Makers of folding electric scooters need a driven wheel that drops into a small fork and needs no chain, belt or separate motor. We make scooter components and want to sell them a complete brushless hub motor wheel, with its tyre and cable fitted. Riders use it on pavements and cycle paths, in rain, and kick or push the scooter when the battery is flat. They do not pump, grease or adjust anything. It should be quiet, brake electrically through the scooter's controller, and let a repair shop change a worn tyre without replacing the motor.

We run casting, moulding, press, machining, winding and assembly lines, and buy from the usual forging, rubber, bearing, magnet, fastener, electronics, plating and packaging suppliers.

| Item | Target or limit |
|---|---|
| Volume | 30,000 a year |
| Size | 5.5 x 2 class: 140 ± 5 mm over the fitted tread, tyre at most 50 mm wide |
| Load | 130 kg, all on this wheel |
| Output | 250 W at the wheel from 24 V; 6.4 N m for 10 s |
| Speed | 20 km/h on the flat with 130 kg |
| Controller | 13 A continuous, 32 A for 10 s; three Hall signals 120 electrical degrees apart, on 5 V |
| Plugs | Three 4 mm bullets; one round five-pin plug, 9 mm |
| Fork | 72 mm between faces; plates 8 mm thick with 12 mm slots; M12 x 1.25 nuts at 40 N m, fitted last, over the finished cable |
| Surroundings | 0 to 40 °C, rain and road splash |
| Mass | At most 2.0 kg |
| Bearing life | At least 20,000 km |
| Works cost | At most 26 US dollars |

The designer's answer:

## What 130 kg and 20 km/h ask for

The whole load is 130 × 9.81 = 1,275 N, or 638 N on each of two bearings. For a small solid wheel I assume a rolling coefficient of 0.02, which gives 25 N. Wind at 20 km/h adds about 9 N. At 70 mm radius that is 2.4 N m.

I rate the motor at 2.7 N m and 885 rpm: 2.7 × 92.7 rad/s = 250 W, at about 23 km/h. The 6.4 N m peak pushes with 91 N at the road.

## Where the motor goes

| Choice | Alternative | Why it loses |
|---|---|---|
| Gearless motor, rotor outside | 5:1 planetary gear with a motor of 0.54 N m at 4,425 rpm | The motor shrinks, but gears add noise and cost, and the freewheel that would ease pushing would stop electric braking |
| Solid tyre | Air tyre, 50 mm wide at 3.5 bar | 1,275 N needs a patch 73 mm long, which flattens the tyre 10 mm of some 23 mm while standing; it can also puncture |
| Tyre stretched over the rim | Rubber bonded to the rim | A worn tyre would scrap the rim |
| Cover screws in bosses that stand out into the tyre | Bosses wholly inside the tyre seat | Everything inside moves in 3 mm; the core falls from 74 to 68 mm, and torque, which follows diameter squared, by 16% |

The cost aim settles the first row, and also favours cast aluminium over machined blanks.

## Sharing out 71 mm of radius

From the fitted tread inward there are 24 mm of rubber, 4.5 mm of rim, 3 mm of steel ring, 2 mm of magnet and 0.5 mm of air. That leaves a core of 37 mm radius. It is 25 mm long.

Eighteen teeth face 20 magnets. The two numbers meet in 180 small cogging steps a turn, so the unpowered wheel should push easily. Each tooth carries 11 turns, and six coils in series make a phase of 66 turns. With about 0.9 T in the gap and a winding factor of 0.945:

4 × 66 × 0.9 T × 0.025 m × 0.037 m × 0.945 = 0.208 N m/A.

So 13 A gives 2.7 N m, and 32 A gives 6.7 N m before saturation, which I expect to take it to about 6.4. At 885 rpm the back-EMF is 0.208 × 92.7 = 19.3 V. The winding drops another 13 × 0.126 ohm = 1.6 V, which 24 V covers.

The ring closes the flux behind the magnets: 0.9 T over half a pole, 5.85 mm, through 3.05 mm of steel is 1.7 T. At 2.5 mm it would be 2.1 T, and the steel would saturate.

## Keeping the heat survivable

Copper loses 13² × 0.126 = 21 W cold, and I estimate 7 W in the iron. At an assumed 2 K/W that makes 96 °C in 40 °C air, and the higher resistance of hot copper takes the winding to about 110 °C. Hence class F slot paper, N40SH magnets and a board socket rated for 105 °C. At 32 A the loss is 129 W cold and some 174 W hot, which warms 169 g of copper by 2 to 2.7 K a second, or at most 27 K in the permitted 10 s.

## A standing axle that also carries the cable

The nuts go on over the cable, so the cable leaves through the axle. Its 5.5 mm jacket runs in a 7 mm bore, out through a slanted hole onto the core, and is tied to a spoke there, which takes any pull. The three bullets and the 9 mm plug sit on leads of different lengths, so they pass one by one through the nut's 10.65 mm bore.

The bore leaves 44.8 mm² at the thread's 10.3 mm neck. A nut at 40 N m pulls with 40 / (0.2 × 0.012) = 16.7 kN, or 370 MPa. With the thread's torsion that is about 425 MPa. Mild steel would yield; tempered 42CrMo4 with 750 MPa does not. Bending is minor: 638 N × 13.5 mm = 8.6 N m, under 30 MPa on the hollow flats.

If the flats were as long as the 8 mm plates are thick, the nuts could clamp the axle and not the plates, so they end 1 mm short of the plates' outer faces. Inside, the narrow shoulders alone would press on the plates with 400 MPa or more. A hardened washer, 24 mm across and 2.5 mm thick, lies between and brings that to about 150 MPa, if the load widens at 45° on its way through. Its hole follows the flats and clears their rounded corners. Between shoulder and washer some 580 MPa remain, which the axle's 750 MPa steel bears.

Each cover holds a sealed 6903 bearing, 17 x 30 x 7. The outer races turn under load, so they are pressed in and locked with retaining compound. The standing inner races slide on. A picked shim leaves 0.05 mm of end play.

## Holding rubber and ring to the rim

The tyre is moulded with an 89.2 mm bore for a 94 mm seat, a stretch of 5%. Speed, warmth and set use up almost 4 of those 5 points, so six bosses key the tyre and the cover flanges squeeze its beads by 0.8 mm each. The stretch enlarges the tread, so it is moulded at 138 mm to finish near 142 mm.

The steel ring is shrunk into the aluminium rim. The fit lies between 0.078 and 0.148 mm. Heating the rim to 150 °C opens it by 0.23 mm, so the ring drops in to a land. A steel pin, 2.5 x 6 mm, then goes in from outside through one screw boss and 1.5 mm into the ring, behind the middle of a magnet, where the ring carries least flux. The tyre covers it.

## Materials and processes at 30,000 a year

| Piece | Material | Process | What it asks of the shape |
|---|---|---|---|
| Tyre | Natural rubber | Moulded in tread segments | Groove walls drafted 26° |
| Cover (2) | Aluminium A380 | Die cast, turned, painted | 3° draft, 0.4 mm stock; one die for both sides |
| Rim | Aluminium A380 | Die cast, bored, tapped, drilled with the ring | Seat drafted 1° from its middle |
| Rotor ring | Mild steel S235 | Turned from tube, zinc plated | Bore and fit from one chucking |
| Axle | 42CrMo4 | Turned, milled, drilled, ground | Run-outs beside the journals |
| Lamination (50) | M400-50A | Stamped in a progressive die | One outline for all sheets |
| End cap (2) | PA6-GF30 | Injection moulded | One cap fits both ends |
| Slot wedge (18), phase divider (6) | PET | Die cut | Flat strips |
| Hall board | FR4 | Etched and soldered | Arc beside the coils |
| Spring guard | Spring steel | Coiled, blackened | Close wound, 7 mm across |
| Fork washer (2) | Spring steel | Stamped, hardened, blackened | Hole 13.1 mm wide, to clear the flats' corners |

Bearings, magnets, screws, the ring's pin, wire, slot paper, sensors, plugs and sealants are bought.

## Reading the rotor's position

Three Hall sensors lie in slot mouths 60° apart. With ten pole pairs that is 600 electrical degrees, so the three signals are spaced by 120. The mouths are 4.3 mm wide for 4.1 mm sensors, and all 18 are alike so as not to add cogging.

## Building it and opening it again

1. Rivet the sheets, fit caps and liners, wind, add dividers and wedges, and varnish.
2. Press the bearings into the covers.
3. Shrink the ring into the rim, pin it, glue in the magnets, screw on the far cover and push on the warm, soaped tyre.
4. Press core and axle together, fit the board, feed and connect the cable, tie it and seal the axle with silicone.
5. Bring rotor and stator together on a guided fixture, because the magnets pull hard. Fit the shim and near cover.
6. Slide a fork washer onto each end of the axle, where a dab of silicone keeps it until the nuts go on. Add the spring guard, sleeve and plugs.

For a new tyre, the near washer and cover come off over the cable. The rotor must then be held in a fixture, and the cover joint sealed anew.

## Against the brief

| Target | Verdict |
|---|---|
| 30,000 a year | Not shown: the processes suit it, but cycle times, above all for 540,000 coils a year, must be set against what the lines can do |
| 140 ± 5 mm, 50 mm wide | Width met at 41 mm; about 142 mm over the tread, to be tested on first mouldings |
| 130 kg | Met for bearings (638 N each against 2.5 kN static) and axle; tyre, covers and kerb strikes to be tested |
| 250 W at 24 V | Met by calculation, though not at 885 rpm, where iron loss leaves 243 W: at about 910 rpm 19.8 V × 13 A = 257 W, less 7 W in the iron, is 250 W. With 2.2 V dropped in the hot winding that takes 22 of the 24 V; heat to be tested |
| 6.4 N m for 10 s | Missed narrowly, as far as the saturation estimate can tell: iron loss leaves about 6.3 N m, and warm magnets less. Core and magnets must be longer than 25 mm, by a length still to be worked out, and the ring must grow with them into room taken from the covers' spigots; this costs mass and spare voltage |
| 20 km/h with 130 kg | To be tested: iron loss leaves 2.6 N m against 2.4, and warm magnets or a stiffer-rolling tyre can use that up; the longer core must be sized to win this margin back at 13 A |
| Controller and plugs | Signals and plugs met: three Hall sensors on 5 V, 120 electrical degrees apart; three 4 mm bullets rated 35 A against 32 A; one round five-pin plug, 9 mm. Whether the winding stands 13 A, and 32 A for 10 s, hangs on the assumed 2 K/W and is to be tested |
| Fork | Nominal sizes agree, but without play: 12 mm flats in 12 mm slots, and 72 mm over the washers between faces 72 mm apart. Limits for both must be set with the fork's maker. Of the 4.4 mm from cover to fork face, the washer takes 2.5 and leaves 1.9 free. At 40 N m the washers press on the plates with about 150 MPa; clamping is to be tested, as is the thread where the cable's notch cuts it under the nut |
| 0 to 40 °C, rain and splash | To be tested |
| Mass, 2.0 kg | Met as drawn: a cautious sum of the pieces gives 1.8 kg. The longer core adds some 30 g a millimetre in sheets, ring, copper and magnets, so the sum must be done again once its length is settled |
| Bearing life | Met: (4,600 / 638)³ million turns × 0.44 m = about 165,000 km, and still over 20,000 km if side loads double the bearing load |
| Electric braking | The gearless drive allows it; braking force to be tested with the controller. Even 6.4 N m slows 130 kg by only 91 / 130 = 0.7 m/s², too little for a sudden stop, so the scooter needs a friction brake as well |
| Quiet, easy to push | To be tested |
| Tyre change | The motor is kept, but the job needs a fixture and fresh sealant; to be tested in a repair shop |
| No pumping, greasing or adjusting | Met: the tyre is solid, the bearings are sealed, and the shim sets their play at assembly |
| 26 dollars | Not costed; no gears, cast aluminium, and shared covers and caps serve it, but bought pieces, material and line time must be added up before release |

Weak spots:

- **Hills:** the peak climbs only about 5% with 130 kg, for 10 s. The brief names no slope, so I must ask you whether that is enough.
- **No temperature sensor:** the winding relies on the controller's time limit. That doesn't stop one peak following another, so it is an open question to you whether the controller can also space them out.
- **Hot ring fit:** the loosest pair loses its grip at a rim temperature near 110 °C. Drive and electric braking would go with it, so a pin locks ring to rim, for one more drilling. At 6.4 N m it carries 6.4 / 0.0425 = 151 N, which is 31 MPa in shear.
- **Board socket:** it may run within a few degrees of 105 °C, and a peak warms the winding beside it by up to 27 K more. Unless it is measured to stay below 105 °C, the sensor wires must be soldered to the board instead.

I have yet to draw the longer core; the model below lacks it. I won't release the wheel without it, nor for a scooter that has no friction brake; the torque test is to settle the core's length.

design.py (build123d, millimetres) builds the pieces and their assembly, and ends with product, the parts list, where each made piece names the folder of its shop programs. Its other words: bodies: what moves as one, the first standing still; joins: how the copies of a body hold; joints: a tree, each at 0 in the pose drawn; flexible: thin and springy; cables: drawn only; order: each copy with the way it comes from, and how far; show: about six seconds of the product at work; stands: false if it is held, hung or bolted down; mounted: what a wall, door or bench holds; part_of: the larger machine; in_place: wound, tied or threaded where it sits; yearly: how many are made in a year; spec: the ratings, loads, sizes and flows of such a product; drives: what moves each axis; tools: tool points with their payload; tolerances: datums, sizes and fits that matter, by piece. Part 1 of 2:

FILE: design.py
"""Gearless 5.5 x 2 hub motor wheel, 24 V 250 W, with Hall sensors.

Most pieces are built about the wheel's axis, which is their own z; on the wheel +z is the cable side and z = 0 the middle of the tyre.
"""
from copy import deepcopy
from functools import cache
from math import asin, cos, degrees, hypot, radians, sin, tan

from build123d import *


# ---- Pose
WHEEL_ANGLE = 11        # first cover screw, above +x
AXLE_ANGLE = 191        # the cable notch, from +x

# ---- Tyre
TYRE_R = 70
TREAD_UNDER = 1                         # the tread is moulded under size, and grows on the rim
TYRE_HALF = 20.5                        # the 2 of the tyre's name is nominal
CROWN_R = 45
SHOULDER_R = 9.5
SEAM_W, SEAM_H = 0.4, 0.1               # mould seams round the crown and both shoulders
SEAM_LEAN = 36                          # slope of the shoulder at its seam
VENTS, VENT_ANGLE, VENT_LEAN = 24, 5.5, 20      # whiskers that the mould's vents leave on each shoulder
VENT_D, VENT_L, VENT_STUB = 0.6, 1.7, 0.3       # trimmed to stubs on the cable side
BAND_R, BAND_STEP = 59, 0.2             # sunk band on the sidewall
BEAD_R, BEAD_GAP, BEAD_EDGE = 55, 0.2, 0.6      # raised bead round the cover's flange
# 70 Shore A, stretched 5%: top speed takes 1.7% of that, 50 K of warming 0.9% and set 1.3%. The tyre is drawn as moulded
TYRE_STRETCH = 2.4
BEAD_GROWTH = 2                         # each bead's foot is moulded under size, and stretches out to the flange's edge
KEY_STRETCH = 1.8                       # over the rim's screw bosses
MOUTH_FLARE, MOUTH_L = 1.5, 4           # both mouths are wider than the rim's ends
BEAD_SQUEEZE = 0.8                      # under each flange
TREAD_REPEATS = 4
TREAD_ANGLE = 70                        # first hook, from the first screw
GROOVE_DRAFT = 26                       # so that the mould's tread segments draw
FADE_FROM, FADE_TO = 40, 78             # slopes of the shoulder between which the grooves run out
# Width, depth, which ends are round, then start, middle and end as (degrees round the wheel, mm over the tread from the seam).
GROOVES = [
    (2.2, 1.25, (), (0, -9.8), (3.2, -17.4), (8.3, -25)),
    (2.3, 1.4, (0,), (0, -9.8), (12, 7.6), (28, 25)),
    (2.3, 1.4, (0, 1), (31.3, 8.8), (35.3, 14.3), (39.7, 19.8)),
    (2.3, 1.4, (0, 1), (59.3, 8.8), (63.5, 14.3), (68.3, 19.8)),
    (2.0, 1.25, (), (59.2, -10.2), (71.4, 7.4), (87, 25)),
    (2.0, 1.3, (0, 1), (81.5, 1.4), (89, 10.5), (98, 19.6)),
]

# ---- Cover
FLANGE_R, FLANGE_Z, FLANGE_EDGE = 53, 20, 0.8
DOME_FOOT_R, DOME_R, DOME_Z = 43.3, 37.6, 30.5
DOME_FOOT_BLEND, DOME_BLEND = 1.5, 3
BOSS_FOOT_R, BOSS_R, BOSS_Z = 20.6, 19, 31.6
OPENING_D = 21.6
COVER_WALL = 2.2
SPIGOT_L, SPIGOT_PLAY = 2.9, 0.06
HUB_R, HUB_Z = 18, 21.7                 # bearing boss inside the dome
RIBS, RIB_W, RIB_Z = 6, 1.8, 23.5
RELIEF_D, RELIEF = 26.5, 0.3            # keeps the pocket's floor off the inner race
POCKET_PRESS = 0.02                     # fine bored to 0.005 each way
LOCK_W, LOCK_T, LOCK_RAMP = 3, 0.1, 0.5     # groove for the retaining compound, which holds the race when the cover is warm
DRAFT = 3                               # inside faces of the die castings
CAST_BLEND = 0.8                        # their inside corners
STOCK = 0.4                             # left on cast faces that are machined
LEAD_IN = 0.5
NOSE = 0.2                              # radius that the lathe leaves in corners

# ---- Cover screws: DIN 965 M4 x 10, cross recess H2
SCREWS, SCREW_R = 6, 46
SCREW_D, SCREW_PITCH, SCREW_L = 4, 0.7, 10
HEAD_D, HEAD_LAND = 7.5, 0.45
CLEARANCE_D, SINK_D, SINK_Z = 4.5, 8, 19.6
TAP_DRILL, TAP_DEPTH, DRILL_DEPTH = 3.3, 8.5, 11

# ---- Rim and rotor ring
RIM_HALF, SEAT_R, SEAT_DRAFT = 16.5, 47, 1
KEY_R, KEY_BLEND = 4, 1.5                           # the screw bosses stand 3 above the seat and key the tyre
ENTRY_L, SEAT_ENTRY, KEY_ENTRY = 5, 1.5, 0.8        # cones at both ends of seat and bosses, which stretch the tyre on
BORE_EDGE = 0.8                                     # leads the spigots in and holds the sealant
LAND_D, LAND_L = 83.5, 1.5                          # the ring stops on this land in the rim's bore
RING_OD, RING_ID, RING_HALF, RING_EDGE = 85, 79, 13.3, 0.4
RING_PRESS = 0.1                                    # smooth shrink fit: at 150 C the rim opens 0.23, and the ring drops in
REBATE_D = 82.6                                     # the ring's end, inside the land
LEDGE_ID = 77                                       # the magnets stop on this ledge
# A pin locks the ring to the rim when heat loosens their fit. It is set in retaining compound, through the screw boss at -x and behind a magnet's middle
RING_PIN_D, RING_PIN_L, RING_PIN_HOLE = 2.5, 6, 2.55
RING_PIN_R = 41                                     # its foot, halfway into the ring

# ---- Magnets: they close the circle, so that each is placed by its neighbour
POLES, MAGNET_T, GLUE_LINE = 20, 2, 0.03
MAGNET_BEVEL = 0.6                                  # on the long inner edges, against cogging
MAGNET_ARC = 360 / POLES - degrees(GLUE_LINE / (RING_ID / 2))
AIR_GAP = 0.5

# ---- Stator core
TEETH, SHEETS, SHEET_T = 18, 50, 0.5
TOOTH_W, SLOT_FLOOR, SLOT_TOP, SLOT_CORNER = 4.8, 21.5, 35.3, 0.5
SLOT_MOUTH = 4.3                                    # all alike, and wide enough for a Hall sensor
CORE_BORE, CORE_PRESS = 20, 0.06
TONGUE_W, TONGUE_R = 3.8, 8.9
WINDOW_IN, WINDOW_OUT, WINDOW_CORNER = 13, 18.5, 1
RIVET_ANGLES, RIVET_SPOKE = [60, 180, 300], 9       # three riveted spokes; a fourth, narrow one carries the cable
RIVET_D, RIVET_HOLE, RIVET_HEAD_D, RIVET_HEAD_H = 3, 3.1, 5.25, 1.8
RIVET_R = (WINDOW_IN + WINDOW_OUT) / 2
STACK_HALF = SHEETS * SHEET_T / 2
CORE_R = RING_ID / 2 - MAGNET_T - AIR_GAP
TOOTH_PITCH = 360 / TEETH

# ---- Insulation and winding
LINER_T, WEDGE_T, WEDGE_W = 0.25, 0.5, 6.4          # liner and wedge close round the wire in each slot
DIVIDER_PROUD = 2                                   # a divider parts two phases, and runs on between their coil ends
CAP_T, CAP_BORE_R, CAP_R = 1, 19.7, 36.8
LUG_R, LUG_H, LUG_PLAY = 17, 2, 0.1                 # two lugs centre and clock a cap in the core's large windows
COLLAR_R, COLLAR_T, COLLAR_H, COLLAR_GAP = 21.2, 1.1, 2, 45     # the gap lets the wires pass
LIP_X, LIP_T, LIP_W, LIP_H = 35.5, 1.1, 7.2, 3.5
POST_D, POST_R, POST_ANGLE, PEG_D, PEG_H = 2.6, 35.4, 50, 1.5, 1.8
COIL_FROM, COIL_TO, COIL_STEPS, COIL_GAP = 21.9, 33.9, 6, 0.15
CAP_Z = STACK_HALF + CAP_T
JOINT_W, JOINT_H, JOINT_L, JOINT_R = 3.6, 3, 10, 31
# Three neighbouring coils and the three opposite them make a phase; the middle one of each three is wound the other way round.
PHASE_STARTS, STAR_TOOTH = [3, 6, 9], 0             # first teeth of U, V and W
PHASE_SLOTS = [(first + half - 0.5) * TOOTH_PITCH for half in (0, TEETH // 2) for first in PHASE_STARTS]    # where two phases meet

# ---- Hall sensors (TO-92 flat) and their board
HALL_W, HALL_H, HALL_T = 4.1, 3, 1.5
LEG_PITCH, LEG_W, LEG_HOLE = 1.27, 0.38, 0.7
HALL_R = 35.9
# Each sensor lies in the mouth of the slot before its phase's coils. They stand 120 electrical degrees apart,
# and the phases switch 30 degrees after a back-EMF zero, either way round.
HALL_ANGLES = PHASE_SLOTS[3:]
BOARD_ANGLE, HALL_STEP = HALL_ANGLES[1], HALL_ANGLES[1] - HALL_ANGLES[0]
BOARD_IN, BOARD_OUT, BOARD_SPAN, BOARD_T, PEG_HOLE = 28, 38, 66, 1, 1.7
BOARD_Z = CAP_Z + LIP_H
SOCKET_R, SOCKET_ANGLE, SOCKET_PITCH = 28.2, 30, 1.5            # Molex Pico-Lock, five ways, side entry; its mouth faces the axle
SOCKET_L, SOCKET_W, SOCKET_H = 6.1, 11.25, 2
NOSE_L, NOSE_W, NOSE_H, NOSE_GRIP, GRIP_L = 4, 8, 0.9, 0.04, 1.6

# ---- Bearings: 6903-2RS C3, 4.6 kN dynamic and 2.5 kN static for 640 N each; balls and seals are drawn as part of the outer ring
BEARING_ID, BEARING_OD, BEARING_W, RACE_D, BEARING_EDGE = 17, 30, 7, 21.2, 0.3
SEAL_D, SEAL_SUNK, LIP_GAP = 27, 0.3, 0.05
BALL_D, BALL_CIRCLE, BALL_PLAY = 3.5, 23.5, 0.02
BEARING_Z = 23                                      # their inner faces
# Both inner races bear on solid shoulders. The shim is picked from 0.1 to 0.5, in steps of 0.05, to leave this end play
SHIM_ID, SHIM_OD, SHIM_T, END_PLAY = 17.1, 20, 0.3, 0.05

# ---- Axle. Its far end repeats the cable end, without bore and notch
FORK_FACE, FORK_PLATE = 36, 8                       # inner face and thickness of the fork's plates
WASHER_D, WASHER_T, WASHER_PLAY = 24, 2.5, 0.1      # spreads the shoulders' load on the plates
# The flats end 1 short of the plates' outer faces, so that the nuts clamp the plates
AXLE_HALF, FLAT_FROM, FLAT_TO, FLATS, FLAT_BLEND = 60, FORK_FACE - WASHER_T, FORK_FACE + FORK_PLATE - 1, 12, 0.5
THREAD_D, THREAD_PITCH, TIP_EDGE = 12, 1.25, 0.9    # M12 x 1.25
NECK_D, NECK_L = 10.3, 2
CABLE_BORE, NOTCH_W, NOTCH_L = 7, 6, 9
AXLE_COLLAR_D, AXLE_COLLAR_L, PILOT_D = 22, 4, 19.8
JOURNAL_D = BEARING_ID - 0.01                       # h6: the standing inner races slide on
UNDERCUT_D, UNDERCUT_L = 16.6, 1.5                  # run-out for the grinding wheel
KEYWAY_W, KEYWAY_R = 4, 8.7
EXIT_D, EXIT_ANGLE, EXIT_Z = 6.8, 45, 24.7          # slanted hole, and where it meets the axis
BORE_END, CENTRE_D = 18.5, 3                        # end of the bore, and the far end's centre hole
FILL_D, FILL_Z, SEAL_TO = 3, 20, 36                 # sealant is injected here until it wells out round the cable

# ---- Cable, guard and plugs
CABLE_D = 5.5
# Thin-wall ETFE cores, three of 1.25 mm2 and five of 0.08 mm2, lie within 4.2 and leave the jacket 0.65 thick
PHASE_D, PHASE_BUNDLE_R, PHASE_BUNDLE = 1.8, 1.04, [240, 0, 120]
SIGNAL_D, SIGNAL_BUNDLE_R, SIGNAL_BUNDLE = 0.7, 1.72, [168, 192, 72, 48, 300]
LEAD_D = 1.5                                                    # the winding's own leads
CABLE_LOOP = [((0, -131, 14), (0.8, -0.4, -0.45)), ((33, -114, 2.8), (0.4, 1, 0)), ((41, -72, 2.8), (0.12, 1, 0)),
              ((53, -46, 2.8), (0.8, 0.6, 0)), ((74, -41, 2.8), (1, -0.12, 0))]
# The jacket runs through the slanted hole in one bend, which lies on the core
CABLE_BEND, CABLE_TURN, CABLE_SHIFT = 3 * CABLE_D, 101, 0.6
# Beyond the jacket the cores fan out, each through its radius, angle and z, climbing and spreading by so much
PHASE_FAN = [(31.9, 5.5, 18.9, 0.1, 0.7), (26.5, 23, 17.7, 0.05, 0.05), (25.9, 20, 19.4, 0, -0.2)]
SIGNAL_FAN = [(21, -14, 19.8, 0.2, -0.35), (22.3, -17, 18, 0.25, -0.25), (21.6, -10.5, 21.5, -0.15, 0.1),
              (22.8, -10.5, 21.5, -0.2, 0.15), (24.8, -2, 18, 0.55, 0.1)]
PHASE_LANES = [[], [(27.4, 60)], [(25.2, 60), (25.2, 105)]]     # radius and angle on the way to the joints
JUMPER_LANES, LINK_R = [28, 26.3, 24.6], 23
GUARD_D, GUARD_WIRE, GUARD_L = 7, 0.5, 35
GUARD_START = (-3.9, -62.3, 69)
GUARD_WAY = (-0.17, -0.79, -0.59)
SLEEVE_D, SLEEVE_LAP, SLEEVE_TAIL, SLEEVE_TAIL_D = 8.3, 10.5, 11, 7
TIE_W, TIE_T, TIE_X, TIE_BITE = 3.5, 1.2, 15.3, 0.15            # the tie bites into the jacket
BULLET_D, BOOT_D, BOOT_L, BULLET_L = 4, 6, 14, 10
BOOT_STRETCH = 0.3
PLUG_AT, PLUG_ANGLE = (108, -68, 0), -80
# The leads are staggered and the plug is slim, so that they pass one by one through an M12 x 1.25 nut (bore 10.65),
# its washer and the near bearing
BULLET_LEADS, BULLET_LANES, PLUG_LEAD = [22, 38, 54], [12, -7, 6], 80
PLUG_D, PLUG_L, PLUG_TAIL, PLUG_WALL, PIN_D, PIN_R = 9, 26, 7, 1, 0.8, 1.9


def polar(r, angle, z=0):
    return Vector(r * cos(radians(angle)), r * sin(radians(angle)), z)


def slope(angle):
    return tan(radians(angle))


def corners(sketch, *points):
    """The sketch's vertices that lie at these points."""
    return [sketch.vertices().sort_by_distance((*p, 0))[0] for p in points]


def sector(r0, r1, a0, a1):
    """A piece of a ring, from radius r0 to r1 and from angle a0 to a1."""
    with BuildSketch() as piece:
        with BuildLine():
            inner = CenterArc((0, 0), r0, a0, a1 - a0)
            outer = CenterArc((0, 0), r1, a0, a1 - a0)
            Line(inner @ 0, outer @ 0)
            Line(inner @ 1, outer @ 1)
        make_face()
    return piece.sketch


# ======== Wheel ========

CROWN_END = degrees(asin((TYRE_HALF - SHOULDER_R) / (CROWN_R - SHOULDER_R)))
CROWN_CENTRE = Vector(TYRE_R - TREAD_UNDER - CROWN_R, 0)
SHOULDER_CENTRE = CROWN_CENTRE + polar(CROWN_R - SHOULDER_R, CROWN_END)


def tread_section(lean):
    """Radius and z of the tread where its normal leans by this angle."""
    return CROWN_CENTRE + polar(CROWN_R, lean) if lean <= CROWN_END else SHOULDER_CENTRE + polar(SHOULDER_R, lean)


def on_tread(around, across):
    """The point so many degrees round the wheel and so many mm over the tread, its normal, and the share of a groove's depth there."""
    crown, side = CROWN_R * radians(CROWN_END), 1 if across >= 0 else -1
    lean = degrees(min(abs(across), crown) / CROWN_R + max(abs(across) - crown, 0) / SHOULDER_R)
    at, fade = tread_section(lean), max(lean - FADE_FROM, 0) / (FADE_TO - FADE_FROM)
    return polar(at.X, around, side * at.Y), polar(cos(radians(lean)), around, side * sin(radians(lean))), 1 - fade ** 2


def groove(width, depth, round_ends, start, middle, end, side):
    """One groove with drafted walls, lofted along the curve through its three places; side -1 is its mirror image."""
    def place(t):
        around, across = (a * (1 - t) * (1 - 2 * t) + m * 4 * t * (1 - t) + b * t * (2 * t - 1) for a, m, b in zip(start, middle, end))
        return on_tread(around, side * across)

    floor, flare, high, sections = width / 2 - depth * slope(GROOVE_DRAFT), (depth + 1) * slope(GROOVE_DRAFT), depth + 1, 8
    with BuildPart() as cut:
        for t in [k / sections for k in range(sections + 1)]:
            point, normal, share = place(t)
            along = normal.cross(place(t + 0.01)[0] - point).cross(normal)
            with BuildSketch(Plane(point - normal * depth * share, x_dir=normal.cross(along), z_dir=along)):
                Polygon((-floor, 0), (floor, 0), (floor + flare, high), (-floor - flare, high), align=None)
        loft()
        for point, normal, share in map(place, round_ends):
            with Locations(Plane(point - normal * (depth * share + 0.08), z_dir=normal)):
                Cone(floor + 0.05, floor + flare + 0.2, high + 0.3, align=(Align.CENTER, Align.CENTER, Align.MIN))
    return cut.part


def seam_points(lean):
    """One foot, the crest and the other foot of a mould seam."""
    half = degrees(SEAM_W / 2 / (CROWN_R if lean <= CROWN_END else SHOULDER_R))
    return tread_section(lean - half), tread_section(lean) + polar(SEAM_H, lean), tread_section(lean + half)


@cache
def tyre_blank():
    """The smooth tyre, without tread, vents and keyways."""
    bore, bead, recess = SEAT_R - TYRE_STRETCH, RIM_HALF + BEAD_SQUEEZE, FLANGE_R + BEAD_GAP
    band, ledge, toe = TYRE_HALF - BAND_STEP, TYRE_HALF - BEAD_EDGE, recess - BEAD_GROWTH
    with BuildPart() as tyre:
        with BuildSketch(Plane.XZ):
            with BuildLine():
                (_, crest, foot), seam = seam_points(0), seam_points(SEAM_LEAN)
                side = tread_section(90 - degrees(asin((BAND_R - SHOULDER_CENTRE.X) / SHOULDER_R)))
                Line(crest, foot)
                ThreePointArc(foot, tread_section(CROWN_END / 2), tread_section(CROWN_END))
                ThreePointArc(tread_section(CROWN_END), tread_section((CROWN_END + SEAM_LEAN) / 2), seam[0])
                Polyline(*seam)
                ThreePointArc(seam[-1], tread_section((SEAM_LEAN + 90) / 2), side)
                Polyline(side, (BAND_R - 2 * BAND_STEP, band), (BEAD_R + BAND_STEP, band), (BEAD_R, TYRE_HALF), (recess + BEAD_EDGE, TYRE_HALF),
                         (recess, ledge), (toe, ledge), (toe, bead), (bore + MOUTH_FLARE, bead), (bore, bead - MOUTH_L), (bore, 0))
                mirror(about=Plane.XZ)
            make_face()
        revolve(axis=Axis.Z)
    return tyre.part


def tyre_keyway():
    """Takes a screw boss of the rim, and is flared at both ends to find it."""
    straight, flare = RIM_HALF + BEAD_SQUEEZE - MOUTH_L, MOUTH_FLARE / MOUTH_L
    with BuildPart() as keyway:
        with BuildSketch(Plane.XZ):
            mouth = KEY_R + (TYRE_HALF - straight) * flare
            Polygon((0, -TYRE_HALF), (mouth, -TYRE_HALF), (KEY_R, -straight), (KEY_R, straight), (mouth, TYRE_HALF), (0, TYRE_HALF), align=None)
        revolve(axis=Axis.Z)
    return keyway.part


@cache
def make_tyre():
    keyway, root = tyre_keyway(), tread_section(VENT_LEAN)
    with BuildPart() as tyre:
        add(tyre_blank())
        for side, shift, whisker in ((1, 0, VENT_STUB), (-1, 180 / TREAD_REPEATS, VENT_L)):
            for row in GROOVES:
                cut = groove(*row, side)
                add([deepcopy(cut).rotate(Axis.Z, TREAD_ANGLE + shift + 360 / TREAD_REPEATS * k) for k in range(TREAD_REPEATS)], mode=Mode.SUBTRACT)
            with PolarLocations(0, VENTS, VENT_ANGLE), Locations(Location((root.X, 0, side * root.Y), (0, 90 - side * VENT_LEAN, 0))):
                Cylinder(VENT_D / 2, 2 * whisker)
        with PolarLocations(SCREW_R - KEY_STRETCH, SCREWS):
            add(keyway, mode=Mode.SUBTRACT)
    return tyre.part


SPIGOT_R = (RING_OD - SPIGOT_PLAY) / 2
SPIGOT_Z = RIM_HALF - SPIGOT_L
POCKET_R = (BEARING_OD - POCKET_PRESS) / 2
POCKET_Z = BEARING_Z + BEARING_W
CEILING_Z = DOME_Z - COVER_WALL
LOCK_Z = BEARING_Z + BEARING_W / 2
LOCK_GROOVE = [(POCKET_R, LOCK_Z - LOCK_W / 2 - LOCK_RAMP), (POCKET_R + LOCK_T, LOCK_Z - LOCK_W / 2),
               (POCKET_R + LOCK_T, LOCK_Z + LOCK_W / 2), (POCKET_R, LOCK_Z + LOCK_W / 2 + LOCK_RAMP)]


@cache
def cover_casting():
    """The cover as it leaves the die, with stock on flange, spigot, pocket and opening."""
    lean = (DOME_FOOT_R - DOME_R) / (DOME_Z - FLANGE_Z)
    inside_r = DOME_FOOT_R - COVER_WALL * hypot(1, lean)
    joint = RIM_HALF - STOCK
    edge = (FLANGE_R - (FLANGE_Z - joint) * slope(DRAFT), FLANGE_Z)
    knee = (inside_r - 1.5 * lean, FLANGE_Z + 1.5)
    eave = (inside_r - (CEILING_Z - FLANGE_Z) * lean, CEILING_Z)
    root = (HUB_R + (CEILING_Z - HUB_Z) * slope(DRAFT + 1), CEILING_Z)
    floor = (POCKET_R - STOCK - (POCKET_Z - HUB_Z) * slope(DRAFT), POCKET_Z - STOCK)
    nook = (SPIGOT_R + STOCK + SPIGOT_L * slope(2 * DRAFT), joint)
    with BuildPart() as cover:
        with BuildSketch(Plane.XZ) as section:
            Polygon((OPENING_D / 2 - STOCK - 0.2, BOSS_Z), (OPENING_D / 2 - STOCK, floor[1]), floor, (POCKET_R - STOCK, HUB_Z),
                    (HUB_R, HUB_Z), root, eave, knee, (knee[0] + 0.5, SPIGOT_Z - STOCK), (SPIGOT_R + STOCK, SPIGOT_Z - STOCK), nook,
                    (FLANGE_R, joint), edge, (DOME_FOOT_R, FLANGE_Z), (DOME_R, DOME_Z), (BOSS_FOOT_R, DOME_Z), (BOSS_R, BOSS_Z), align=None)
            fillet(corners(section, (DOME_R, DOME_Z)), DOME_BLEND)
            fillet(corners(section, (DOME_FOOT_R, FLANGE_Z), eave, root), DOME_FOOT_BLEND)
            fillet(corners(section, edge, floor, nook, (BOSS_FOOT_R, DOME_Z), (BOSS_R, BOSS_Z)), FLANGE_EDGE)
        revolve(axis=Axis.Z)
        # Ribs from the bearing boss to the dome's wall
        with BuildSketch(Plane.XY.offset(RIB_Z)):
            with PolarLocations(HUB_R - 0.5, RIBS, 180 / RIBS):
                Rectangle(DOME_FOOT_R - HUB_R, RIB_W, align=(Align.MIN, Align.CENTER))
        ribs = extrude(amount=DOME_Z - RIB_Z, taper=-DRAFT - 1, mode=Mode.PRIVATE)
        with Locations((0, 0, FLANGE_Z)):
            room = Cone(DOME_FOOT_R - 1, DOME_R - 1 + lean, DOME_Z - FLANGE_Z - 1, align=(Align.CENTER, Align.CENTER, Align.MIN), mode=Mode.PRIVATE)
        add(ribs & room)
        fillet(cover.edges(Select.NEW), CAST_BLEND)
    return cover.part


@cache
def make_cover():
    with BuildPart() as cover:
        add(cover_casting())
        # Joint face and spigot, turned
        with BuildSketch(Plane.XZ) as joint:
            Polygon((HUB_R, 0), (FLANGE_R + 1, 0), (FLANGE_R + 1, RIM_HALF), (SPIGOT_R, RIM_HALF), (SPIGOT_R, SPIGOT_Z + LEAD_IN),
                    (SPIGOT_R - LEAD_IN, SPIGOT_Z), (HUB_R, SPIGOT_Z), align=None)
            fillet(corners(joint, (SPIGOT_R, RIM_HALF)), 2 * NOSE)
        revolve(axis=Axis.Z, mode=Mode.SUBTRACT)
        # Pocket for a 6903 bearing, and the opening
        with BuildSketch(Plane.XZ) as pocket:
            Polygon((0, HUB_Z - 1), (POCKET_R + LEAD_IN + 1, HUB_Z - 1), (POCKET_R, HUB_Z + LEAD_IN), *LOCK_GROOVE, (POCKET_R, POCKET_Z),
                    (RELIEF_D / 2, POCKET_Z), (RELIEF_D / 2 - RELIEF, POCKET_Z + RELIEF), (OPENING_D / 2, POCKET_Z + RELIEF),
                    (OPENING_D / 2, BOSS_Z + 1), (0, BOSS_Z + 1), align=None)
            fillet(corners(pocket, (POCKET_R, POCKET_Z)), NOSE)
        revolve(axis=Axis.Z, mode=Mode.SUBTRACT)
        # The countersinks bite a little into the foot of the dome
        with Locations((0, 0, SINK_Z)), PolarLocations(SCREW_R, SCREWS):
            CounterSinkHole(CLEARANCE_D / 2, SINK_D / 2, FLANGE_Z - SPIGOT_Z, counter_sink_angle=90)
    return cover.part


LAND_Z = LAND_L - RING_HALF
WAIST_Z = LAND_Z - LAND_L / 2


@cache
def rim_casting():
    """The rim as it leaves the die, which parts at its middle outside and at the land inside."""
    high, knee, bore = RIM_HALF + STOCK, RIM_HALF - ENTRY_L, RING_OD / 2 - STOCK
    crown, cone = knee * slope(SEAT_DRAFT), (high - knee) / ENTRY_L
    with BuildPart() as rim:
        for z, seat, key in ((0, crown, crown), (knee, 0, 0), (high, -SEAT_ENTRY * cone, -KEY_ENTRY * cone)):
            with BuildSketch(Plane.XY.offset(z)) as section:
                Circle(SEAT_R + seat)
                with PolarLocations(SCREW_R, SCREWS), Locations(Rot(0, 0, 180)):
                    Circle(KEY_R + key)
                fillet(section.vertices(), KEY_BLEND)
        loft(ruled=True)
        mirror(about=Plane.XY)
        with BuildSketch(Plane.XZ):
            Polygon((0, -high), (bore, -high), (LAND_D / 2 - STOCK, WAIST_Z), (bore, high), (0, high), align=None)
        revolve(axis=Axis.Z, mode=Mode.SUBTRACT)
    return rim.part


@cache
def make_rim():
    with BuildPart() as rim:
        add(rim_casting())
        # Both faces, and the bore for the rotor ring and both spigots, with its land
        with BuildSketch(Plane.XZ) as section:
            bore, land, edge = RING_OD / 2, LAND_D / 2, BORE_EDGE
            Polygon((bore, edge - RIM_HALF), (bore + edge, -RIM_HALF), (FLANGE_R, -RIM_HALF), (FLANGE_R, RIM_HALF), (bore + edge, RIM_HALF),
                    (bore, RIM_HALF - edge), (bore, LAND_Z), (land, LAND_Z), (land, -RING_HALF), (bore, -RING_HALF), align=None)
            fillet(corners(section, (bore, LAND_Z)), 2 * NOSE)
        revolve(axis=Axis.Z, mode=Mode.INTERSECT)
        for face in (Plane.XY.offset(RIM_HALF), Plane.XY.rotated((180, 0, 0)).offset(RIM_HALF)):
            with Locations(face), PolarLocations(SCREW_R, SCREWS):
                Cylinder(TAP_DRILL / 2, 2 * DRILL_DEPTH, mode=Mode.SUBTRACT)
                Cylinder(SCREW_D / 2, 2 * TAP_DEPTH, mode=Mode.SUBTRACT)
        add(make_ring_pin(RING_PIN_HOLE, 2 * RING_PIN_L), mode=Mode.SUBTRACT)
    return rim.part


def make_rotor_ring():
    """Carries the flux behind the magnets."""
    with BuildPart() as ring:
        with BuildSketch(Plane.XZ) as section:
            outside, rebate, bore, ledge = (RING_OD + RING_PRESS) / 2, REBATE_D / 2, RING_ID / 2, LEDGE_ID / 2
            edges = [(outside, LAND_Z), (outside, RING_HALF), (bore, RING_HALF)]
            Polygon((ledge, -RING_HALF), (rebate, -RING_HALF), (rebate, LAND_Z), *edges, (bore, -STACK_HALF), (ledge, -STACK_HALF), align=None)
            chamfer(corners(section, *edges, (ledge, -RING_HALF), (rebate, -RING_HALF)), RING_EDGE)
            fillet(corners(section, (bore, -STACK_HALF), (rebate, LAND_Z)), 2 * NOSE)
        revolve(axis=Axis.Z)
        add(make_ring_pin(RING_PIN_HOLE, 2 * RING_PIN_L), mode=Mode.SUBTRACT)
    return ring.part


def make_ring_pin(d=RING_PIN_D, length=RING_PIN_L):
    """Locks the rotor ring to the rim; made wider and longer, it is the hole drilled through both."""
    with BuildPart() as pin:
        with BuildSketch(Plane.YZ.offset(-RING_PIN_R)):
            Circle(d / 2)
        extrude(amount=-length)
    return pin.part


def make_cover_seal():
    """A bead of sealant between the rim's chamfer and a cover's spigot, inside the screw circle."""
    with BuildPart() as seal:
        with BuildSketch(Plane.XZ) as section:
            Polygon((SPIGOT_R, 0), (SPIGOT_R, -BORE_EDGE), (RING_OD / 2, -BORE_EDGE), (RING_OD / 2 + BORE_EDGE, 0), align=None)
            fillet(corners(section, (SPIGOT_R, 0)), 2 * NOSE)
        revolve(axis=Axis.Z)
    return seal.part


def make_bearing_lock():
    """Retaining compound, cured in a cover's groove round the outer race."""
    with BuildPart() as lock:
        with BuildSketch(Plane.XZ):
            Polygon(*LOCK_GROOVE, align=None)
        revolve(axis=Axis.Z)
    return lock.part


def make_magnet():
    inside = RING_ID / 2 - MAGNET_T
    with BuildPart() as magnet:
        with BuildSketch() as section:
            add(sector(inside, RING_ID / 2 - GLUE_LINE, -MAGNET_ARC / 2, MAGNET_ARC / 2))
            chamfer(section.vertices().sort_by(Axis.X)[:2], MAGNET_BEVEL)
        extrude(amount=STACK_HALF, both=True)
        chamfer(magnet.edges().filter_by(GeomType.CIRCLE).group_by(SortBy.RADIUS)[-1], BEARING_EDGE)
    return magnet.part


def make_screw():
    cone = (HEAD_D - SCREW_D) / 2
    with BuildPart() as screw:
        with BuildSketch(Plane.XZ):
            Polygon((0, 0), (0, -SCREW_L), (SCREW_D / 2 - 0.4, -SCREW_L), (SCREW_D / 2, 0.4 - SCREW_L), (SCREW_D / 2, -HEAD_LAND - cone),
                    (HEAD_D / 2, -HEAD_LAND), (HEAD_D / 2, 0), align=None)
        revolve(axis=Axis.Z)
        with BuildSketch():
            Rectangle(4.4, 1)
            Rectangle(1, 4.4)
            Rectangle(1.9, 1.9, rotation=45)
        cross = extrude(amount=-2.2, mode=Mode.PRIVATE)
        point = Cone(0.7, 2.2, 2.2, align=(Align.CENTER, Align.CENTER, Align.MAX), mode=Mode.PRIVATE)
        add(cross & point, mode=Mode.SUBTRACT)
    return screw.part


def race_blank(bore, outside):
    with BuildPart() as race:
        with BuildSketch(Plane.XZ) as section:
            Polygon((bore / 2, 0), (outside / 2, 0), (outside / 2, BEARING_W), (bore / 2, BEARING_W), align=None)
            chamfer(section.vertices(), BEARING_EDGE)
        revolve(axis=Axis.Z)
    return race.part


def make_inner_race():
    with BuildPart() as race:
        add(race_blank(BEARING_ID, RACE_D))
        with Locations((0, 0, BEARING_W / 2)):
            Torus(BALL_CIRCLE / 2, BALL_D / 2 + BALL_PLAY, mode=Mode.SUBTRACT)
    return race.part


def make_outer_race():
    """With the row of balls and both seals, whose lips run on the inner race."""
    with BuildPart() as race:
        add(race_blank(SEAL_D, BEARING_OD))
        with BuildSketch(Plane.XY.offset(SEAL_SUNK)):
            Circle(SEAL_D / 2 + BEARING_EDGE)
            Circle(RACE_D / 2 + LIP_GAP, mode=Mode.SUBTRACT)
        extrude(amount=BEARING_W - 2 * SEAL_SUNK)
        with Locations((0, 0, BEARING_W / 2)):
            Torus(BALL_CIRCLE / 2, BALL_D / 2)
    return race.part


# ======== Stator ========

NEAR_SHOULDER, FAR_SHOULDER = BEARING_Z - SHIM_T - END_PLAY, -BEARING_Z
EXIT_WAY = Vector(sin(radians(EXIT_ANGLE)), 0, -cos(radians(EXIT_ANGLE)))
CABLE_Z = STACK_HALF + CABLE_D / 2
BEND_CENTRE = Vector(CABLE_BEND - CABLE_SHIFT, 0, CABLE_Z + CABLE_BEND)


def on_bend(angle, up=0, aside=0):
    """A point in the cable, so many degrees round its bend from the bore, and the way it runs there toward the core."""
    c, s = cos(radians(angle)), sin(radians(angle))
    return BEND_CENTRE - Vector(c, 0, s) * (CABLE_BEND - up) + Vector(0, aside, 0), Vector(s, 0, -c)


def cable_way():
    """The bore with its drill's point, the slanted hole and the sealant's fill hole, but for the bore's mouth."""
    with BuildPart() as way:
        with BuildSketch(Plane.XZ):
            bore = CABLE_BORE / 2
            Polygon((0, BORE_END - bore / slope(70)), (bore, BORE_END), (bore, AXLE_HALF - BEARING_EDGE), (bore + BEARING_EDGE, AXLE_HALF), (0, AXLE_HALF), align=None)
        revolve(axis=Axis.Z)
        with BuildSketch(Plane((0, 0, EXIT_Z), z_dir=EXIT_WAY)):
            Circle(EXIT_D / 2)
        extrude(amount=AXLE_COLLAR_D)
        with BuildSketch(Plane.YZ):
            with Locations((0, FILL_Z)):
                Circle(FILL_D / 2)
        extrude(amount=-AXLE_COLLAR_D)
    return way.part


def axle_end(shoulder):
    """Half section of one end, from the bearing's shoulder out to the tip."""
    journal, thread, neck = JOURNAL_D / 2, THREAD_D / 2, NECK_D / 2
    return [(UNDERCUT_D / 2, shoulder), (UNDERCUT_D / 2, shoulder + UNDERCUT_L), (journal, shoulder + UNDERCUT_L),
            (journal, FLAT_TO - LEAD_IN), (journal - LEAD_IN, FLAT_TO), (neck, FLAT_TO), (neck, FLAT_TO + NECK_L),
            (thread, FLAT_TO + NECK_L), (thread, AXLE_HALF - TIP_EDGE), (thread - TIP_EDGE, AXLE_HALF)]


@cache
def make_axle():
    seat, collar, pilot, passage = (CORE_BORE + CORE_PRESS) / 2, AXLE_COLLAR_D / 2, PILOT_D / 2, cable_way()
    with BuildPart() as axle:
        with BuildSketch(Plane.XZ):
            far = [(r, -z) for r, z in reversed(axle_end(-FAR_SHOULDER))]
            # The core is pressed over the pilot onto a knurled seat, against the collar
            core = [(pilot - BEARING_EDGE, FAR_SHOULDER), (pilot, FAR_SHOULDER + BEARING_EDGE), (pilot, -STACK_HALF - 1), (seat, -STACK_HALF),
                    (seat, STACK_HALF), (collar, STACK_HALF), (collar, STACK_HALF + AXLE_COLLAR_L), (pilot, STACK_HALF + AXLE_COLLAR_L + collar - pilot),
                    (pilot, NEAR_SHOULDER - BEARING_EDGE), (pilot - BEARING_EDGE, NEAR_SHOULDER)]
            Polygon((0, CENTRE_D / 2 / slope(30) - AXLE_HALF), (CENTRE_D / 2, -AXLE_HALF), *far, *core, *axle_end(NEAR_SHOULDER), (0, AXLE_HALF), align=None)
        revolve(axis=Axis.Z)
        # Flats for the fork's slots
        middle, long = (FLAT_FROM + FLAT_TO) / 2 + 1, FLAT_TO + 2 - FLAT_FROM
        with BuildSketch(Plane.YZ):
            with GridLocations(FLATS + BEARING_ID, 2 * middle, 2, 2):
                RectangleRounded(BEARING_ID, long, FLAT_BLEND)
        extrude(amount=BEARING_ID, both=True, mode=Mode.SUBTRACT)
        add(passage, mode=Mode.SUBTRACT)
        with BuildSketch(Plane.YZ):
            with Locations((0, AXLE_HALF)):
                SlotOverall(2 * NOTCH_L, NOTCH_W, rotation=90)
        extrude(amount=THREAD_D, mode=Mode.SUBTRACT)
        # Keyway for the laminations' tongues
        with BuildSketch(Plane.XZ.offset(-KEYWAY_R)):
            SlotCenterPoint((0, (STACK_HALF - BEARING_Z - KEYWAY_W) / 2), (0, STACK_HALF), KEYWAY_W)
        extrude(amount=-KEYWAY_W, mode=Mode.SUBTRACT)
    return axle.part


def slot_half_width(x, lined=0):
    """Half the width of a slot, at x along its own middle, inside a lining of that thickness."""
    return x * slope(TOOTH_PITCH / 2) - (TOOTH_W / 2 + lined) / cos(radians(TOOTH_PITCH / 2))


def slot_side(lined=0):
    """One side of a slot about +x: the corner of its floor, the corner under the tooth's tip, and the edge of its mouth."""
    floor, top = SLOT_FLOOR + lined, SLOT_TOP - lined
    return [(floor, -slot_half_width(floor, lined)), (top, -slot_half_width(top, lined)), (top, -SLOT_MOUTH / 2)]


def both_sides(side):
    return side + [(x, -y) for x, y in reversed(side)]


def slot_outline(reach):
    """A slot about +x, with its mouth carried out to reach."""
    return both_sides([*slot_side(), (reach, -SLOT_MOUTH / 2)])


@cache
def slots():
    outline = slot_outline(CORE_R + 1)
    with BuildSketch() as slot:
        Polygon(*outline, align=None)
        fillet(corners(slot, *outline[:2], *outline[-2:]), SLOT_CORNER)
        fillet(corners(slot, outline[2], outline[-3]), SHEET_T / 2)
    with BuildSketch() as ring:
        with PolarLocations(0, TEETH, TOOTH_PITCH / 2):
            add(slot.sketch)
    return ring.sketch


TIE_SPOKE = CABLE_D - 2 * TIE_BITE
SPOKES = [(0, TIE_SPOKE), *[(angle, RIVET_SPOKE) for angle in RIVET_ANGLES]]


def windows(play=0):
    """The openings between the core's spokes, made smaller by play."""
    with BuildSketch() as openings:
        Circle(WINDOW_OUT - play)
        Circle(WINDOW_IN + play, mode=Mode.SUBTRACT)
        for angle, width in SPOKES:
            Rectangle(CORE_R, width + 2 * play, rotation=angle, align=(Align.MIN, Align.CENTER), mode=Mode.SUBTRACT)
        fillet(openings.vertices(), WINDOW_CORNER - play)
    return openings.sketch


@cache
def make_lamination():
    """One sheet of the stator core."""
    with BuildSketch() as bore:
        Circle(CORE_BORE / 2)
        with Locations((0, TONGUE_R)):
            RectangleRounded(TONGUE_W, TONGUE_W, SHEET_T / 2, align=(Align.CENTER, Align.MIN), mode=Mode.SUBTRACT)
    with BuildPart() as sheet:
        with BuildSketch():
            Circle(CORE_R)
            add([bore.sketch, slots(), windows()], mode=Mode.SUBTRACT)
            with Locations(*[polar(RIVET_R, angle) for angle in RIVET_ANGLES]):
                Circle(RIVET_HOLE / 2, mode=Mode.SUBTRACT)
        extrude(amount=SHEET_T)
    return sheet.part


def make_rivet():
    """As set through the stack."""
    with BuildPart() as rivet:
        with BuildSketch(Plane.XZ):
            with BuildLine():
                head, grip = RIVET_HEAD_D / 2, 2 * STACK_HALF
                Polyline((head, 0), (RIVET_D / 2, 0), (RIVET_D / 2, -grip), (head, -grip))
                TangentArc((0, RIVET_HEAD_H), (head, 0), tangent=(1, 0))
                TangentArc((0, -grip - RIVET_HEAD_H), (head, -grip), tangent=(1, 0))
                Line((0, RIVET_HEAD_H), (0, -grip - RIVET_HEAD_H))
            make_face()
        revolve(axis=Axis.Z)
    return rivet.part


POST_PLACES = [polar(POST_R, side * POST_ANGLE) for side in (-1, 1)]      # about the board's middle


@cache
def make_end_cap():
    """Keeps the coils off the core's ends and carries the Hall board."""
    with BuildSketch() as lugs:
        add(windows(LUG_PLAY).faces().sort_by(SortBy.AREA)[-2:])
        Circle(LUG_R, mode=Mode.SUBTRACT)
    with BuildPart() as cap:
        with BuildSketch():
            Circle(CAP_R)
            add(slots(), mode=Mode.SUBTRACT)
            Circle(CAP_BORE_R, mode=Mode.SUBTRACT)
            for first, last in zip(RIVET_ANGLES, RIVET_ANGLES[1:]):
                clear = degrees(RIVET_HEAD_D * 0.7 / LUG_R)
                add(sector(LUG_R, COLLAR_R, first + clear, last - clear))
        extrude(amount=CAP_T)
        extrude(lugs.sketch, LUG_H, dir=(0, 0, -1), taper=DRAFT)
        with BuildSketch(Plane.XY.offset(CAP_T)):
            with PolarLocations(LIP_X, TEETH):
                Rectangle(LIP_T, LIP_W, align=(Align.MIN, Align.CENTER))
        extrude(amount=LIP_H, taper=1)
        with BuildSketch(Plane.XY.offset(CAP_T)):
            add(sector(COLLAR_R - COLLAR_T, COLLAR_R, COLLAR_GAP, 360 - COLLAR_GAP))
        extrude(amount=COLLAR_H)
        up = (Align.CENTER, Align.CENTER, Align.MIN)
        with Locations(Location((0, 0, CAP_T), (0, 0, BOARD_ANGLE))), Locations(*POST_PLACES):
            Cone(POST_D / 2, POST_D / 2 - 0.1, LIP_H, align=up)
            with Locations((0, 0, LIP_H)):
                Cone(PEG_D / 2, PEG_D / 2 - 0.15, PEG_H, align=up)
    return cap.part


def make_slot_liner():
    """Covers a slot's floor, its sides and the undersides of both tooth tips, from cap to cap."""
    outside, inside = slot_side(), slot_side(LINER_T)
    with BuildPart() as liner:
        with BuildSketch() as section:
            Polygon(*both_sides(outside + inside[::-1]), align=None)
            fillet(corners(section, *both_sides(outside[:2])), SLOT_CORNER)
            fillet(corners(section, *both_sides(inside[:2])), SLOT_CORNER - LINER_T)
        extrude(amount=CAP_Z, both=True)
    return liner.part


WEDGE_X = SLOT_TOP - LINER_T - WEDGE_T
DIVIDER_W, DIVIDER_L = WEDGE_X - SLOT_FLOOR - LINER_T, 2 * (CAP_Z + DIVIDER_PROUD)


def make_slot_wedge():
    """Slides in under the liner's lips and shuts the slot's mouth."""
    with BuildPart() as wedge:
        with BuildSketch(Plane.YZ.offset(WEDGE_X)):
            RectangleRounded(WEDGE_W, 2 * CAP_Z, LEAD_IN)
        extrude(amount=WEDGE_T)
    return wedge.part


def make_phase_divider():
    """Stands between the coils of two phases, from the liner's floor to the wedge."""
    with BuildPart() as divider:
        with BuildSketch(Plane.XZ):
            with Locations((WEDGE_X - DIVIDER_W / 2, 0)):
                RectangleRounded(DIVIDER_W, DIVIDER_L, LEAD_IN)
        extrude(amount=LINER_T / 2, both=True)
    return divider.part


def coil_build(x):
    """Thickness of the winding at x along its tooth: it fills half the slot."""
    return x * slope(TOOTH_PITCH / 2) - TOOTH_W / 2 - LINER_T - COIL_GAP


COIL_STEP = (COIL_TO - COIL_FROM) / COIL_STEPS


def make_coil():
    """11 turns of six 0.53 mm strands round one tooth, whose copper fills 53% of the room inside liner and wedge."""
    wide, long = TOOTH_W + 2 * LINER_T, 2 * CAP_Z
    with BuildPart() as coil:
        for k in range(COIL_STEPS):
            x = COIL_FROM + k * COIL_STEP
            build = coil_build(x)
            with BuildPart():
                with BuildSketch(Plane.YZ.offset(x)):
                    RectangleRounded(wide + 2 * build, long + 2 * build, build + 0.8)
                turn = extrude(amount=COIL_STEP)
                fillet(turn.faces().filter_by(Axis.X).edges(), 0.6)
        with BuildSketch(Plane.YZ):
            Rectangle(wide, long)
        extrude(amount=CORE_R, mode=Mode.SUBTRACT)
    return coil.part


def make_hall_sensor():
    with BuildPart() as sensor:
        Box(HALL_T, HALL_W, HALL_H, align=(Align.CENTER, Align.CENTER, Align.MAX))
        chamfer(sensor.edges().filter_by(Axis.Z).group_by(Axis.X)[-1], 0.6)
        with BuildSketch():
            with GridLocations(0, LEG_PITCH, 1, 3):
                Rectangle(LEG_W, LEG_W)
        extrude(amount=BOARD_Z + BOARD_T + 0.6 - STACK_HALF)
    return sensor.part


def make_hall_board():
    """An arc beside the coil ends."""
    with BuildPart() as board:
        with BuildSketch() as outline:
            add(sector(BOARD_IN, BOARD_OUT, -BOARD_SPAN, BOARD_SPAN))
            with Locations(*POST_PLACES):
                Circle(PEG_HOLE / 2, mode=Mode.SUBTRACT)
            with PolarLocations(HALL_R, len(HALL_ANGLES), -HALL_STEP, len(HALL_ANGLES) * HALL_STEP), GridLocations(0, LEG_PITCH, 1, 3):
                Circle(LEG_HOLE / 2, mode=Mode.SUBTRACT)
        extrude(amount=BOARD_T)
    return board.part


def plug_nose(grown=0):
    """Section of the board plug's nose, with its key."""
    with BuildSketch() as section:
        Rectangle(NOSE_W + grown, NOSE_H + grown)
        with Locations((0, NOSE_H / 2)):
            Rectangle(SOCKET_PITCH + grown, 0.6 + grown)
    return section.sketch


def make_board_socket():
    """Its mouth lies at x = 0 and faces -x."""
    with BuildPart() as socket:
        Box(SOCKET_L, SOCKET_W, SOCKET_H, align=(Align.MIN, Align.CENTER, Align.CENTER))
        extrude(Plane.YZ * plug_nose(), NOSE_L, dir=(1, 0, 0), mode=Mode.SUBTRACT)
    return socket.part


def make_board_plug():
    """Crimped onto the five sensor wires, and held in its socket by friction."""
    with BuildPart() as plug:
        Box(GRIP_L, NOSE_W + 1, NOSE_H + 1, align=(Align.MAX, Align.CENTER, Align.CENTER))
        extrude(Plane.YZ * plug_nose(NOSE_GRIP), NOSE_L, dir=(1, 0, 0))
    return plug.part


def make_winding_joint():
    """A crimped splice in a glass-braid sleeve, along y."""
    with BuildPart() as joint:
        with BuildSketch(Plane.XZ):
            RectangleRounded(JOINT_W, JOINT_H, 1.1)
        extrude(amount=JOINT_L / 2, both=True)
    return joint.part


def make_cable_tie():
    """Drawn tight round the cable's jacket and the spoke that it lies on."""
    with BuildPart() as tie:
        with BuildSketch(Plane.YZ):
            for grown, mode in ((TIE_T, Mode.ADD), (0, Mode.SUBTRACT)):
                half = TIE_SPOKE / 2 + grown
                with BuildSketch(mode=mode) as loop:
                    with Locations((0, CABLE_Z)):
                        Circle(half)
                        Rectangle(2 * half, CABLE_Z + STACK_HALF + grown, align=(Align.CENTER, Align.MAX))
                    if grown:
                        fillet(loop.vertices().group_by(Axis.Y)[0], grown)
        extrude(amount=TIE_W / 2, both=True)
        with Locations((0, 0, -STACK_HALF)):
            Box(TIE_W + 2, TIE_SPOKE, 4, align=(Align.CENTER, Align.CENTER, Align.MAX))
    return tie.part


def make_axle_seal():
    """Fills the bore's end, the slanted hole and the fill hole round the jacket."""
    passage = cable_way()
    with BuildPart() as seal:
        Cylinder(PILOT_D / 2 - LEAD_IN, SEAL_TO, align=(Align.CENTER, Align.CENTER, Align.MIN))
        add(passage, mode=Mode.INTERSECT)
        with BuildLine() as run:
            start = on_bend(0)[0]
            Line((start.X, 0, SEAL_TO), start)
            ThreePointArc(start, on_bend(CABLE_TURN / 2)[0], on_bend(CABLE_TURN)[0])
        with BuildSketch(Plane.XY.offset(SEAL_TO)):
            with Locations((start.X, 0)):
                Circle(CABLE_D / 2)
        sweep(path=run.line, mode=Mode.SUBTRACT)
    return seal.part


def make_shim():
    """Between the axle's near shoulder and its inner race."""
    with BuildPart() as shim:
        with BuildSketch():
            Circle(SHIM_OD / 2)
            Circle(SHIM_ID / 2, mode=Mode.SUBTRACT)
        extrude(amount=SHIM_T)
    return shim.part


def make_fork_washer():
    """Between a shoulder of the axle's flats and a fork plate."""
    with BuildSketch() as hole:
        Circle((BEARING_ID + WASHER_PLAY) / 2)
        Rectangle(BEARING_ID + 1, FLATS + 2 * FLAT_BLEND + WASHER_PLAY, mode=Mode.INTERSECT)
    with BuildPart() as washer:
        with BuildSketch():
            Circle(WASHER_D / 2)
            add(hole.sketch, mode=Mode.SUBTRACT)
        extrude(amount=WASHER_T)
    return washer.part


# ======== Cable end ========

def make_spring_guard():
    """A close-wound spring."""
    with BuildPart() as guard:
        with BuildSketch():
            Circle(GUARD_D / 2)
            Circle(GUARD_D / 2 - GUARD_WIRE, mode=Mode.SUBTRACT)
        extrude(amount=GUARD_L)
    return guard.part


def make_guard_sleeve():
    """Shrunk over the spring's end and down onto the cable."""
    with BuildPart() as sleeve:
        with BuildSketch(Plane.XZ) as section:
            step = [(SLEEVE_D / 2, 0.8), (SLEEVE_TAIL_D / 2, 2)]
            Polygon((GUARD_D / 2, -SLEEVE_LAP), (SLEEVE_D / 2, -SLEEVE_LAP), *step, (SLEEVE_TAIL_D / 2, SLEEVE_TAIL),
                    (CABLE_D / 2, SLEEVE_TAIL), (CABLE_D / 2, 0), (GUARD_D / 2, 0), align=None)
            fillet(corners(section, *step), 1)
        revolve(axis=Axis.Z)
    return sleeve.part


def make_bullet():
    """A 4 mm bullet terminal with its crimp barrel."""
    r, tip = BULLET_D / 2, BOOT_L + BULLET_L
    with BuildPart() as bullet:
        with BuildSketch(Plane.XZ) as section:
            Polygon((0, BOOT_L / 2), (r, BOOT_L / 2), (r, BOOT_L + 2), (r - 0.4, BOOT_L + 3), (r, BOOT_L + 4), (r, tip), (0, tip), align=None)
            fillet(corners(section, (r, tip)), r - 0.3)
        revolve(axis=Axis.Z)
    return bullet.part


def make_boot():
    """Stretched over a bullet's crimp, which it insulates."""
    with BuildPart() as boot:
        with BuildSketch():
            Circle(BOOT_D / 2)
            Circle((BULLET_D - BOOT_STRETCH) / 2, mode=Mode.SUBTRACT)
        extrude(amount=BOOT_L)
    return boot.part


def make_hall_plug():
    """Round, with five pins and a key in its mouth."""
    up, r = (Align.CENTER, Align.CENTER, Align.MIN), PLUG_D / 2
    floor = PLUG_L - PLUG_TAIL
    with BuildPart() as plug:
        with BuildSketch(Plane.XZ):
            Polygon((0, 0), (CABLE_D / 2, 0), (r, PLUG_TAIL), (r, PLUG_L - LEAD_IN), (r - LEAD_IN, PLUG_L), (r - PLUG_WALL, PLUG_L),
                    (r - PLUG_WALL, floor), (0, floor), align=None)
        revolve(axis=Axis.Z)
        with Locations((0, 0, floor)):
            with PolarLocations(PIN_R, len(SIGNAL_BUNDLE), -90):
                Cylinder(PIN_D / 2, PLUG_TAIL - 2, align=up)
            with Locations((0, r - PLUG_WALL)):
                Box(PLUG_WALL, PLUG_WALL, PLUG_TAIL - 1, align=up)
    return plug.part


# ======== Places ========

AXIS_Z = TYRE_R + SEAM_H
HUB = Location((0, 0, AXIS_Z), (90, 0, 0))
WHEEL = HUB * Rot(0, 0, WHEEL_ANGLE)
STATOR = HUB * Rot(0, 0, AXLE_ANGLE)
NEAR, FAR = Location(), Rot(180, 0, 0)
GUARD = Plane(GUARD_START, z_dir=GUARD_WAY).location
PLUGS = Location(PLUG_AT, (0, 0, PLUG_ANGLE))
LYING = Rot(0, 90, 90)

SCREW_PLACES = [Rot(0, 0, 360 / SCREWS * k) * Pos(SCREW_R, 0, SINK_Z - (SINK_D - HEAD_D) / 2 + HEAD_LAND) for k in range(SCREWS)]
MAGNET_PLACES = [WHEEL * Rot(0, 0, 360 / POLES * k) for k in range(POLES)]
TOOTH_PLACES = [STATOR * Rot(0, 0, TOOTH_PITCH * k) for k in range(TEETH)]
SLOT_PLACES = [place * Rot(0, 0, TOOTH_PITCH / 2) for place in TOOTH_PLACES]
SOCKET_PLACE = STATOR * Rot(0, 0, BOARD_ANGLE + SOCKET_ANGLE) * Pos(SOCKET_R, 0, BOARD_Z + BOARD_T + SOCKET_H / 2)
BULLET_PLACES = [PLUGS * Pos(lead, y, BOOT_D / 2) * LYING for lead, y in zip(BULLET_LEADS, BULLET_LANES)]
PLUG_PLACE = PLUGS * Pos(PLUG_LEAD, 0, PLUG_D / 2) * LYING


def coil_top(x):
    """z of the coil's end at x along its tooth."""
    return CAP_Z + coil_build(COIL_FROM + (x - COIL_FROM) // COIL_STEP * COIL_STEP)


# A phase's joint lies on the tooth before its first coil, and the star point on the far side
JOINT_Z = coil_top(JOINT_R) + JOINT_H / 2 + 0.1
JOINT_PLACES = [Rot(0, 0, tooth * TOOTH_PITCH) * Pos(JOINT_R, 0, z) for tooth, z in [*((t - 1, JOINT_Z) for t in PHASE_STARTS), (STAR_TOOTH, -JOINT_Z)]]


# ======== Wiring, but for the black cable ========

def stop(frame, point, way):
    """A point on a wire, and the way it runs there."""
    at, to = (frame * Pos(Vector(point))).position, (frame * Pos(Vector(point) + Vector(way).normalized())).position
    return ["stator", [round(v, 2) for v in at], [round(v, 3) for v in to - at]]


def circling(r, angle, z, climb=0, spread=0, turn=1):
    """A point on a wire that runs round the stator."""
    return stop(STATOR, polar(r, angle, z), polar(turn, angle + 90, climb) + polar(spread, angle))


def arc(r, first, last, z):
    steps = max(round((last - first) / 30), 1)
    return [circling(r, first + (last - first) * k / steps, z) for k in range(steps + 1)]


def out_of_jacket(r, angle):
    """Where a core leaves the jacket inside the motor; r and angle are its place in the bundle."""
    aside, up, _ = polar(r, angle)
    return stop(STATOR, *on_bend(CABLE_TURN, up, aside))


def to_plugs(r, angle):
    """Where it leaves the jacket's other end."""
    aside, up, _ = polar(r, angle)
    return stop(PLUGS, (0, -aside, CABLE_D / 2 + up), (1, 0, 0))


def joint_end(k, side, turn=1, aside=0):
    return stop(STATOR * JOINT_PLACES[k], (aside, side * JOINT_L / 2, 0), (0, turn, 0))


def on_coil(r, tooth, side, turn=1, climb=0, off=0):
    """A lead's end on a coil, on the near (1) or far (-1) side."""
    return circling(r, tooth * TOOTH_PITCH + off, side * (coil_top(r) + LEAD_D / 2 - 0.1), side * climb, turn=turn)


def wire(d, finish, *through):
    return {"d": d, "finish": finish, "through": list(through)}
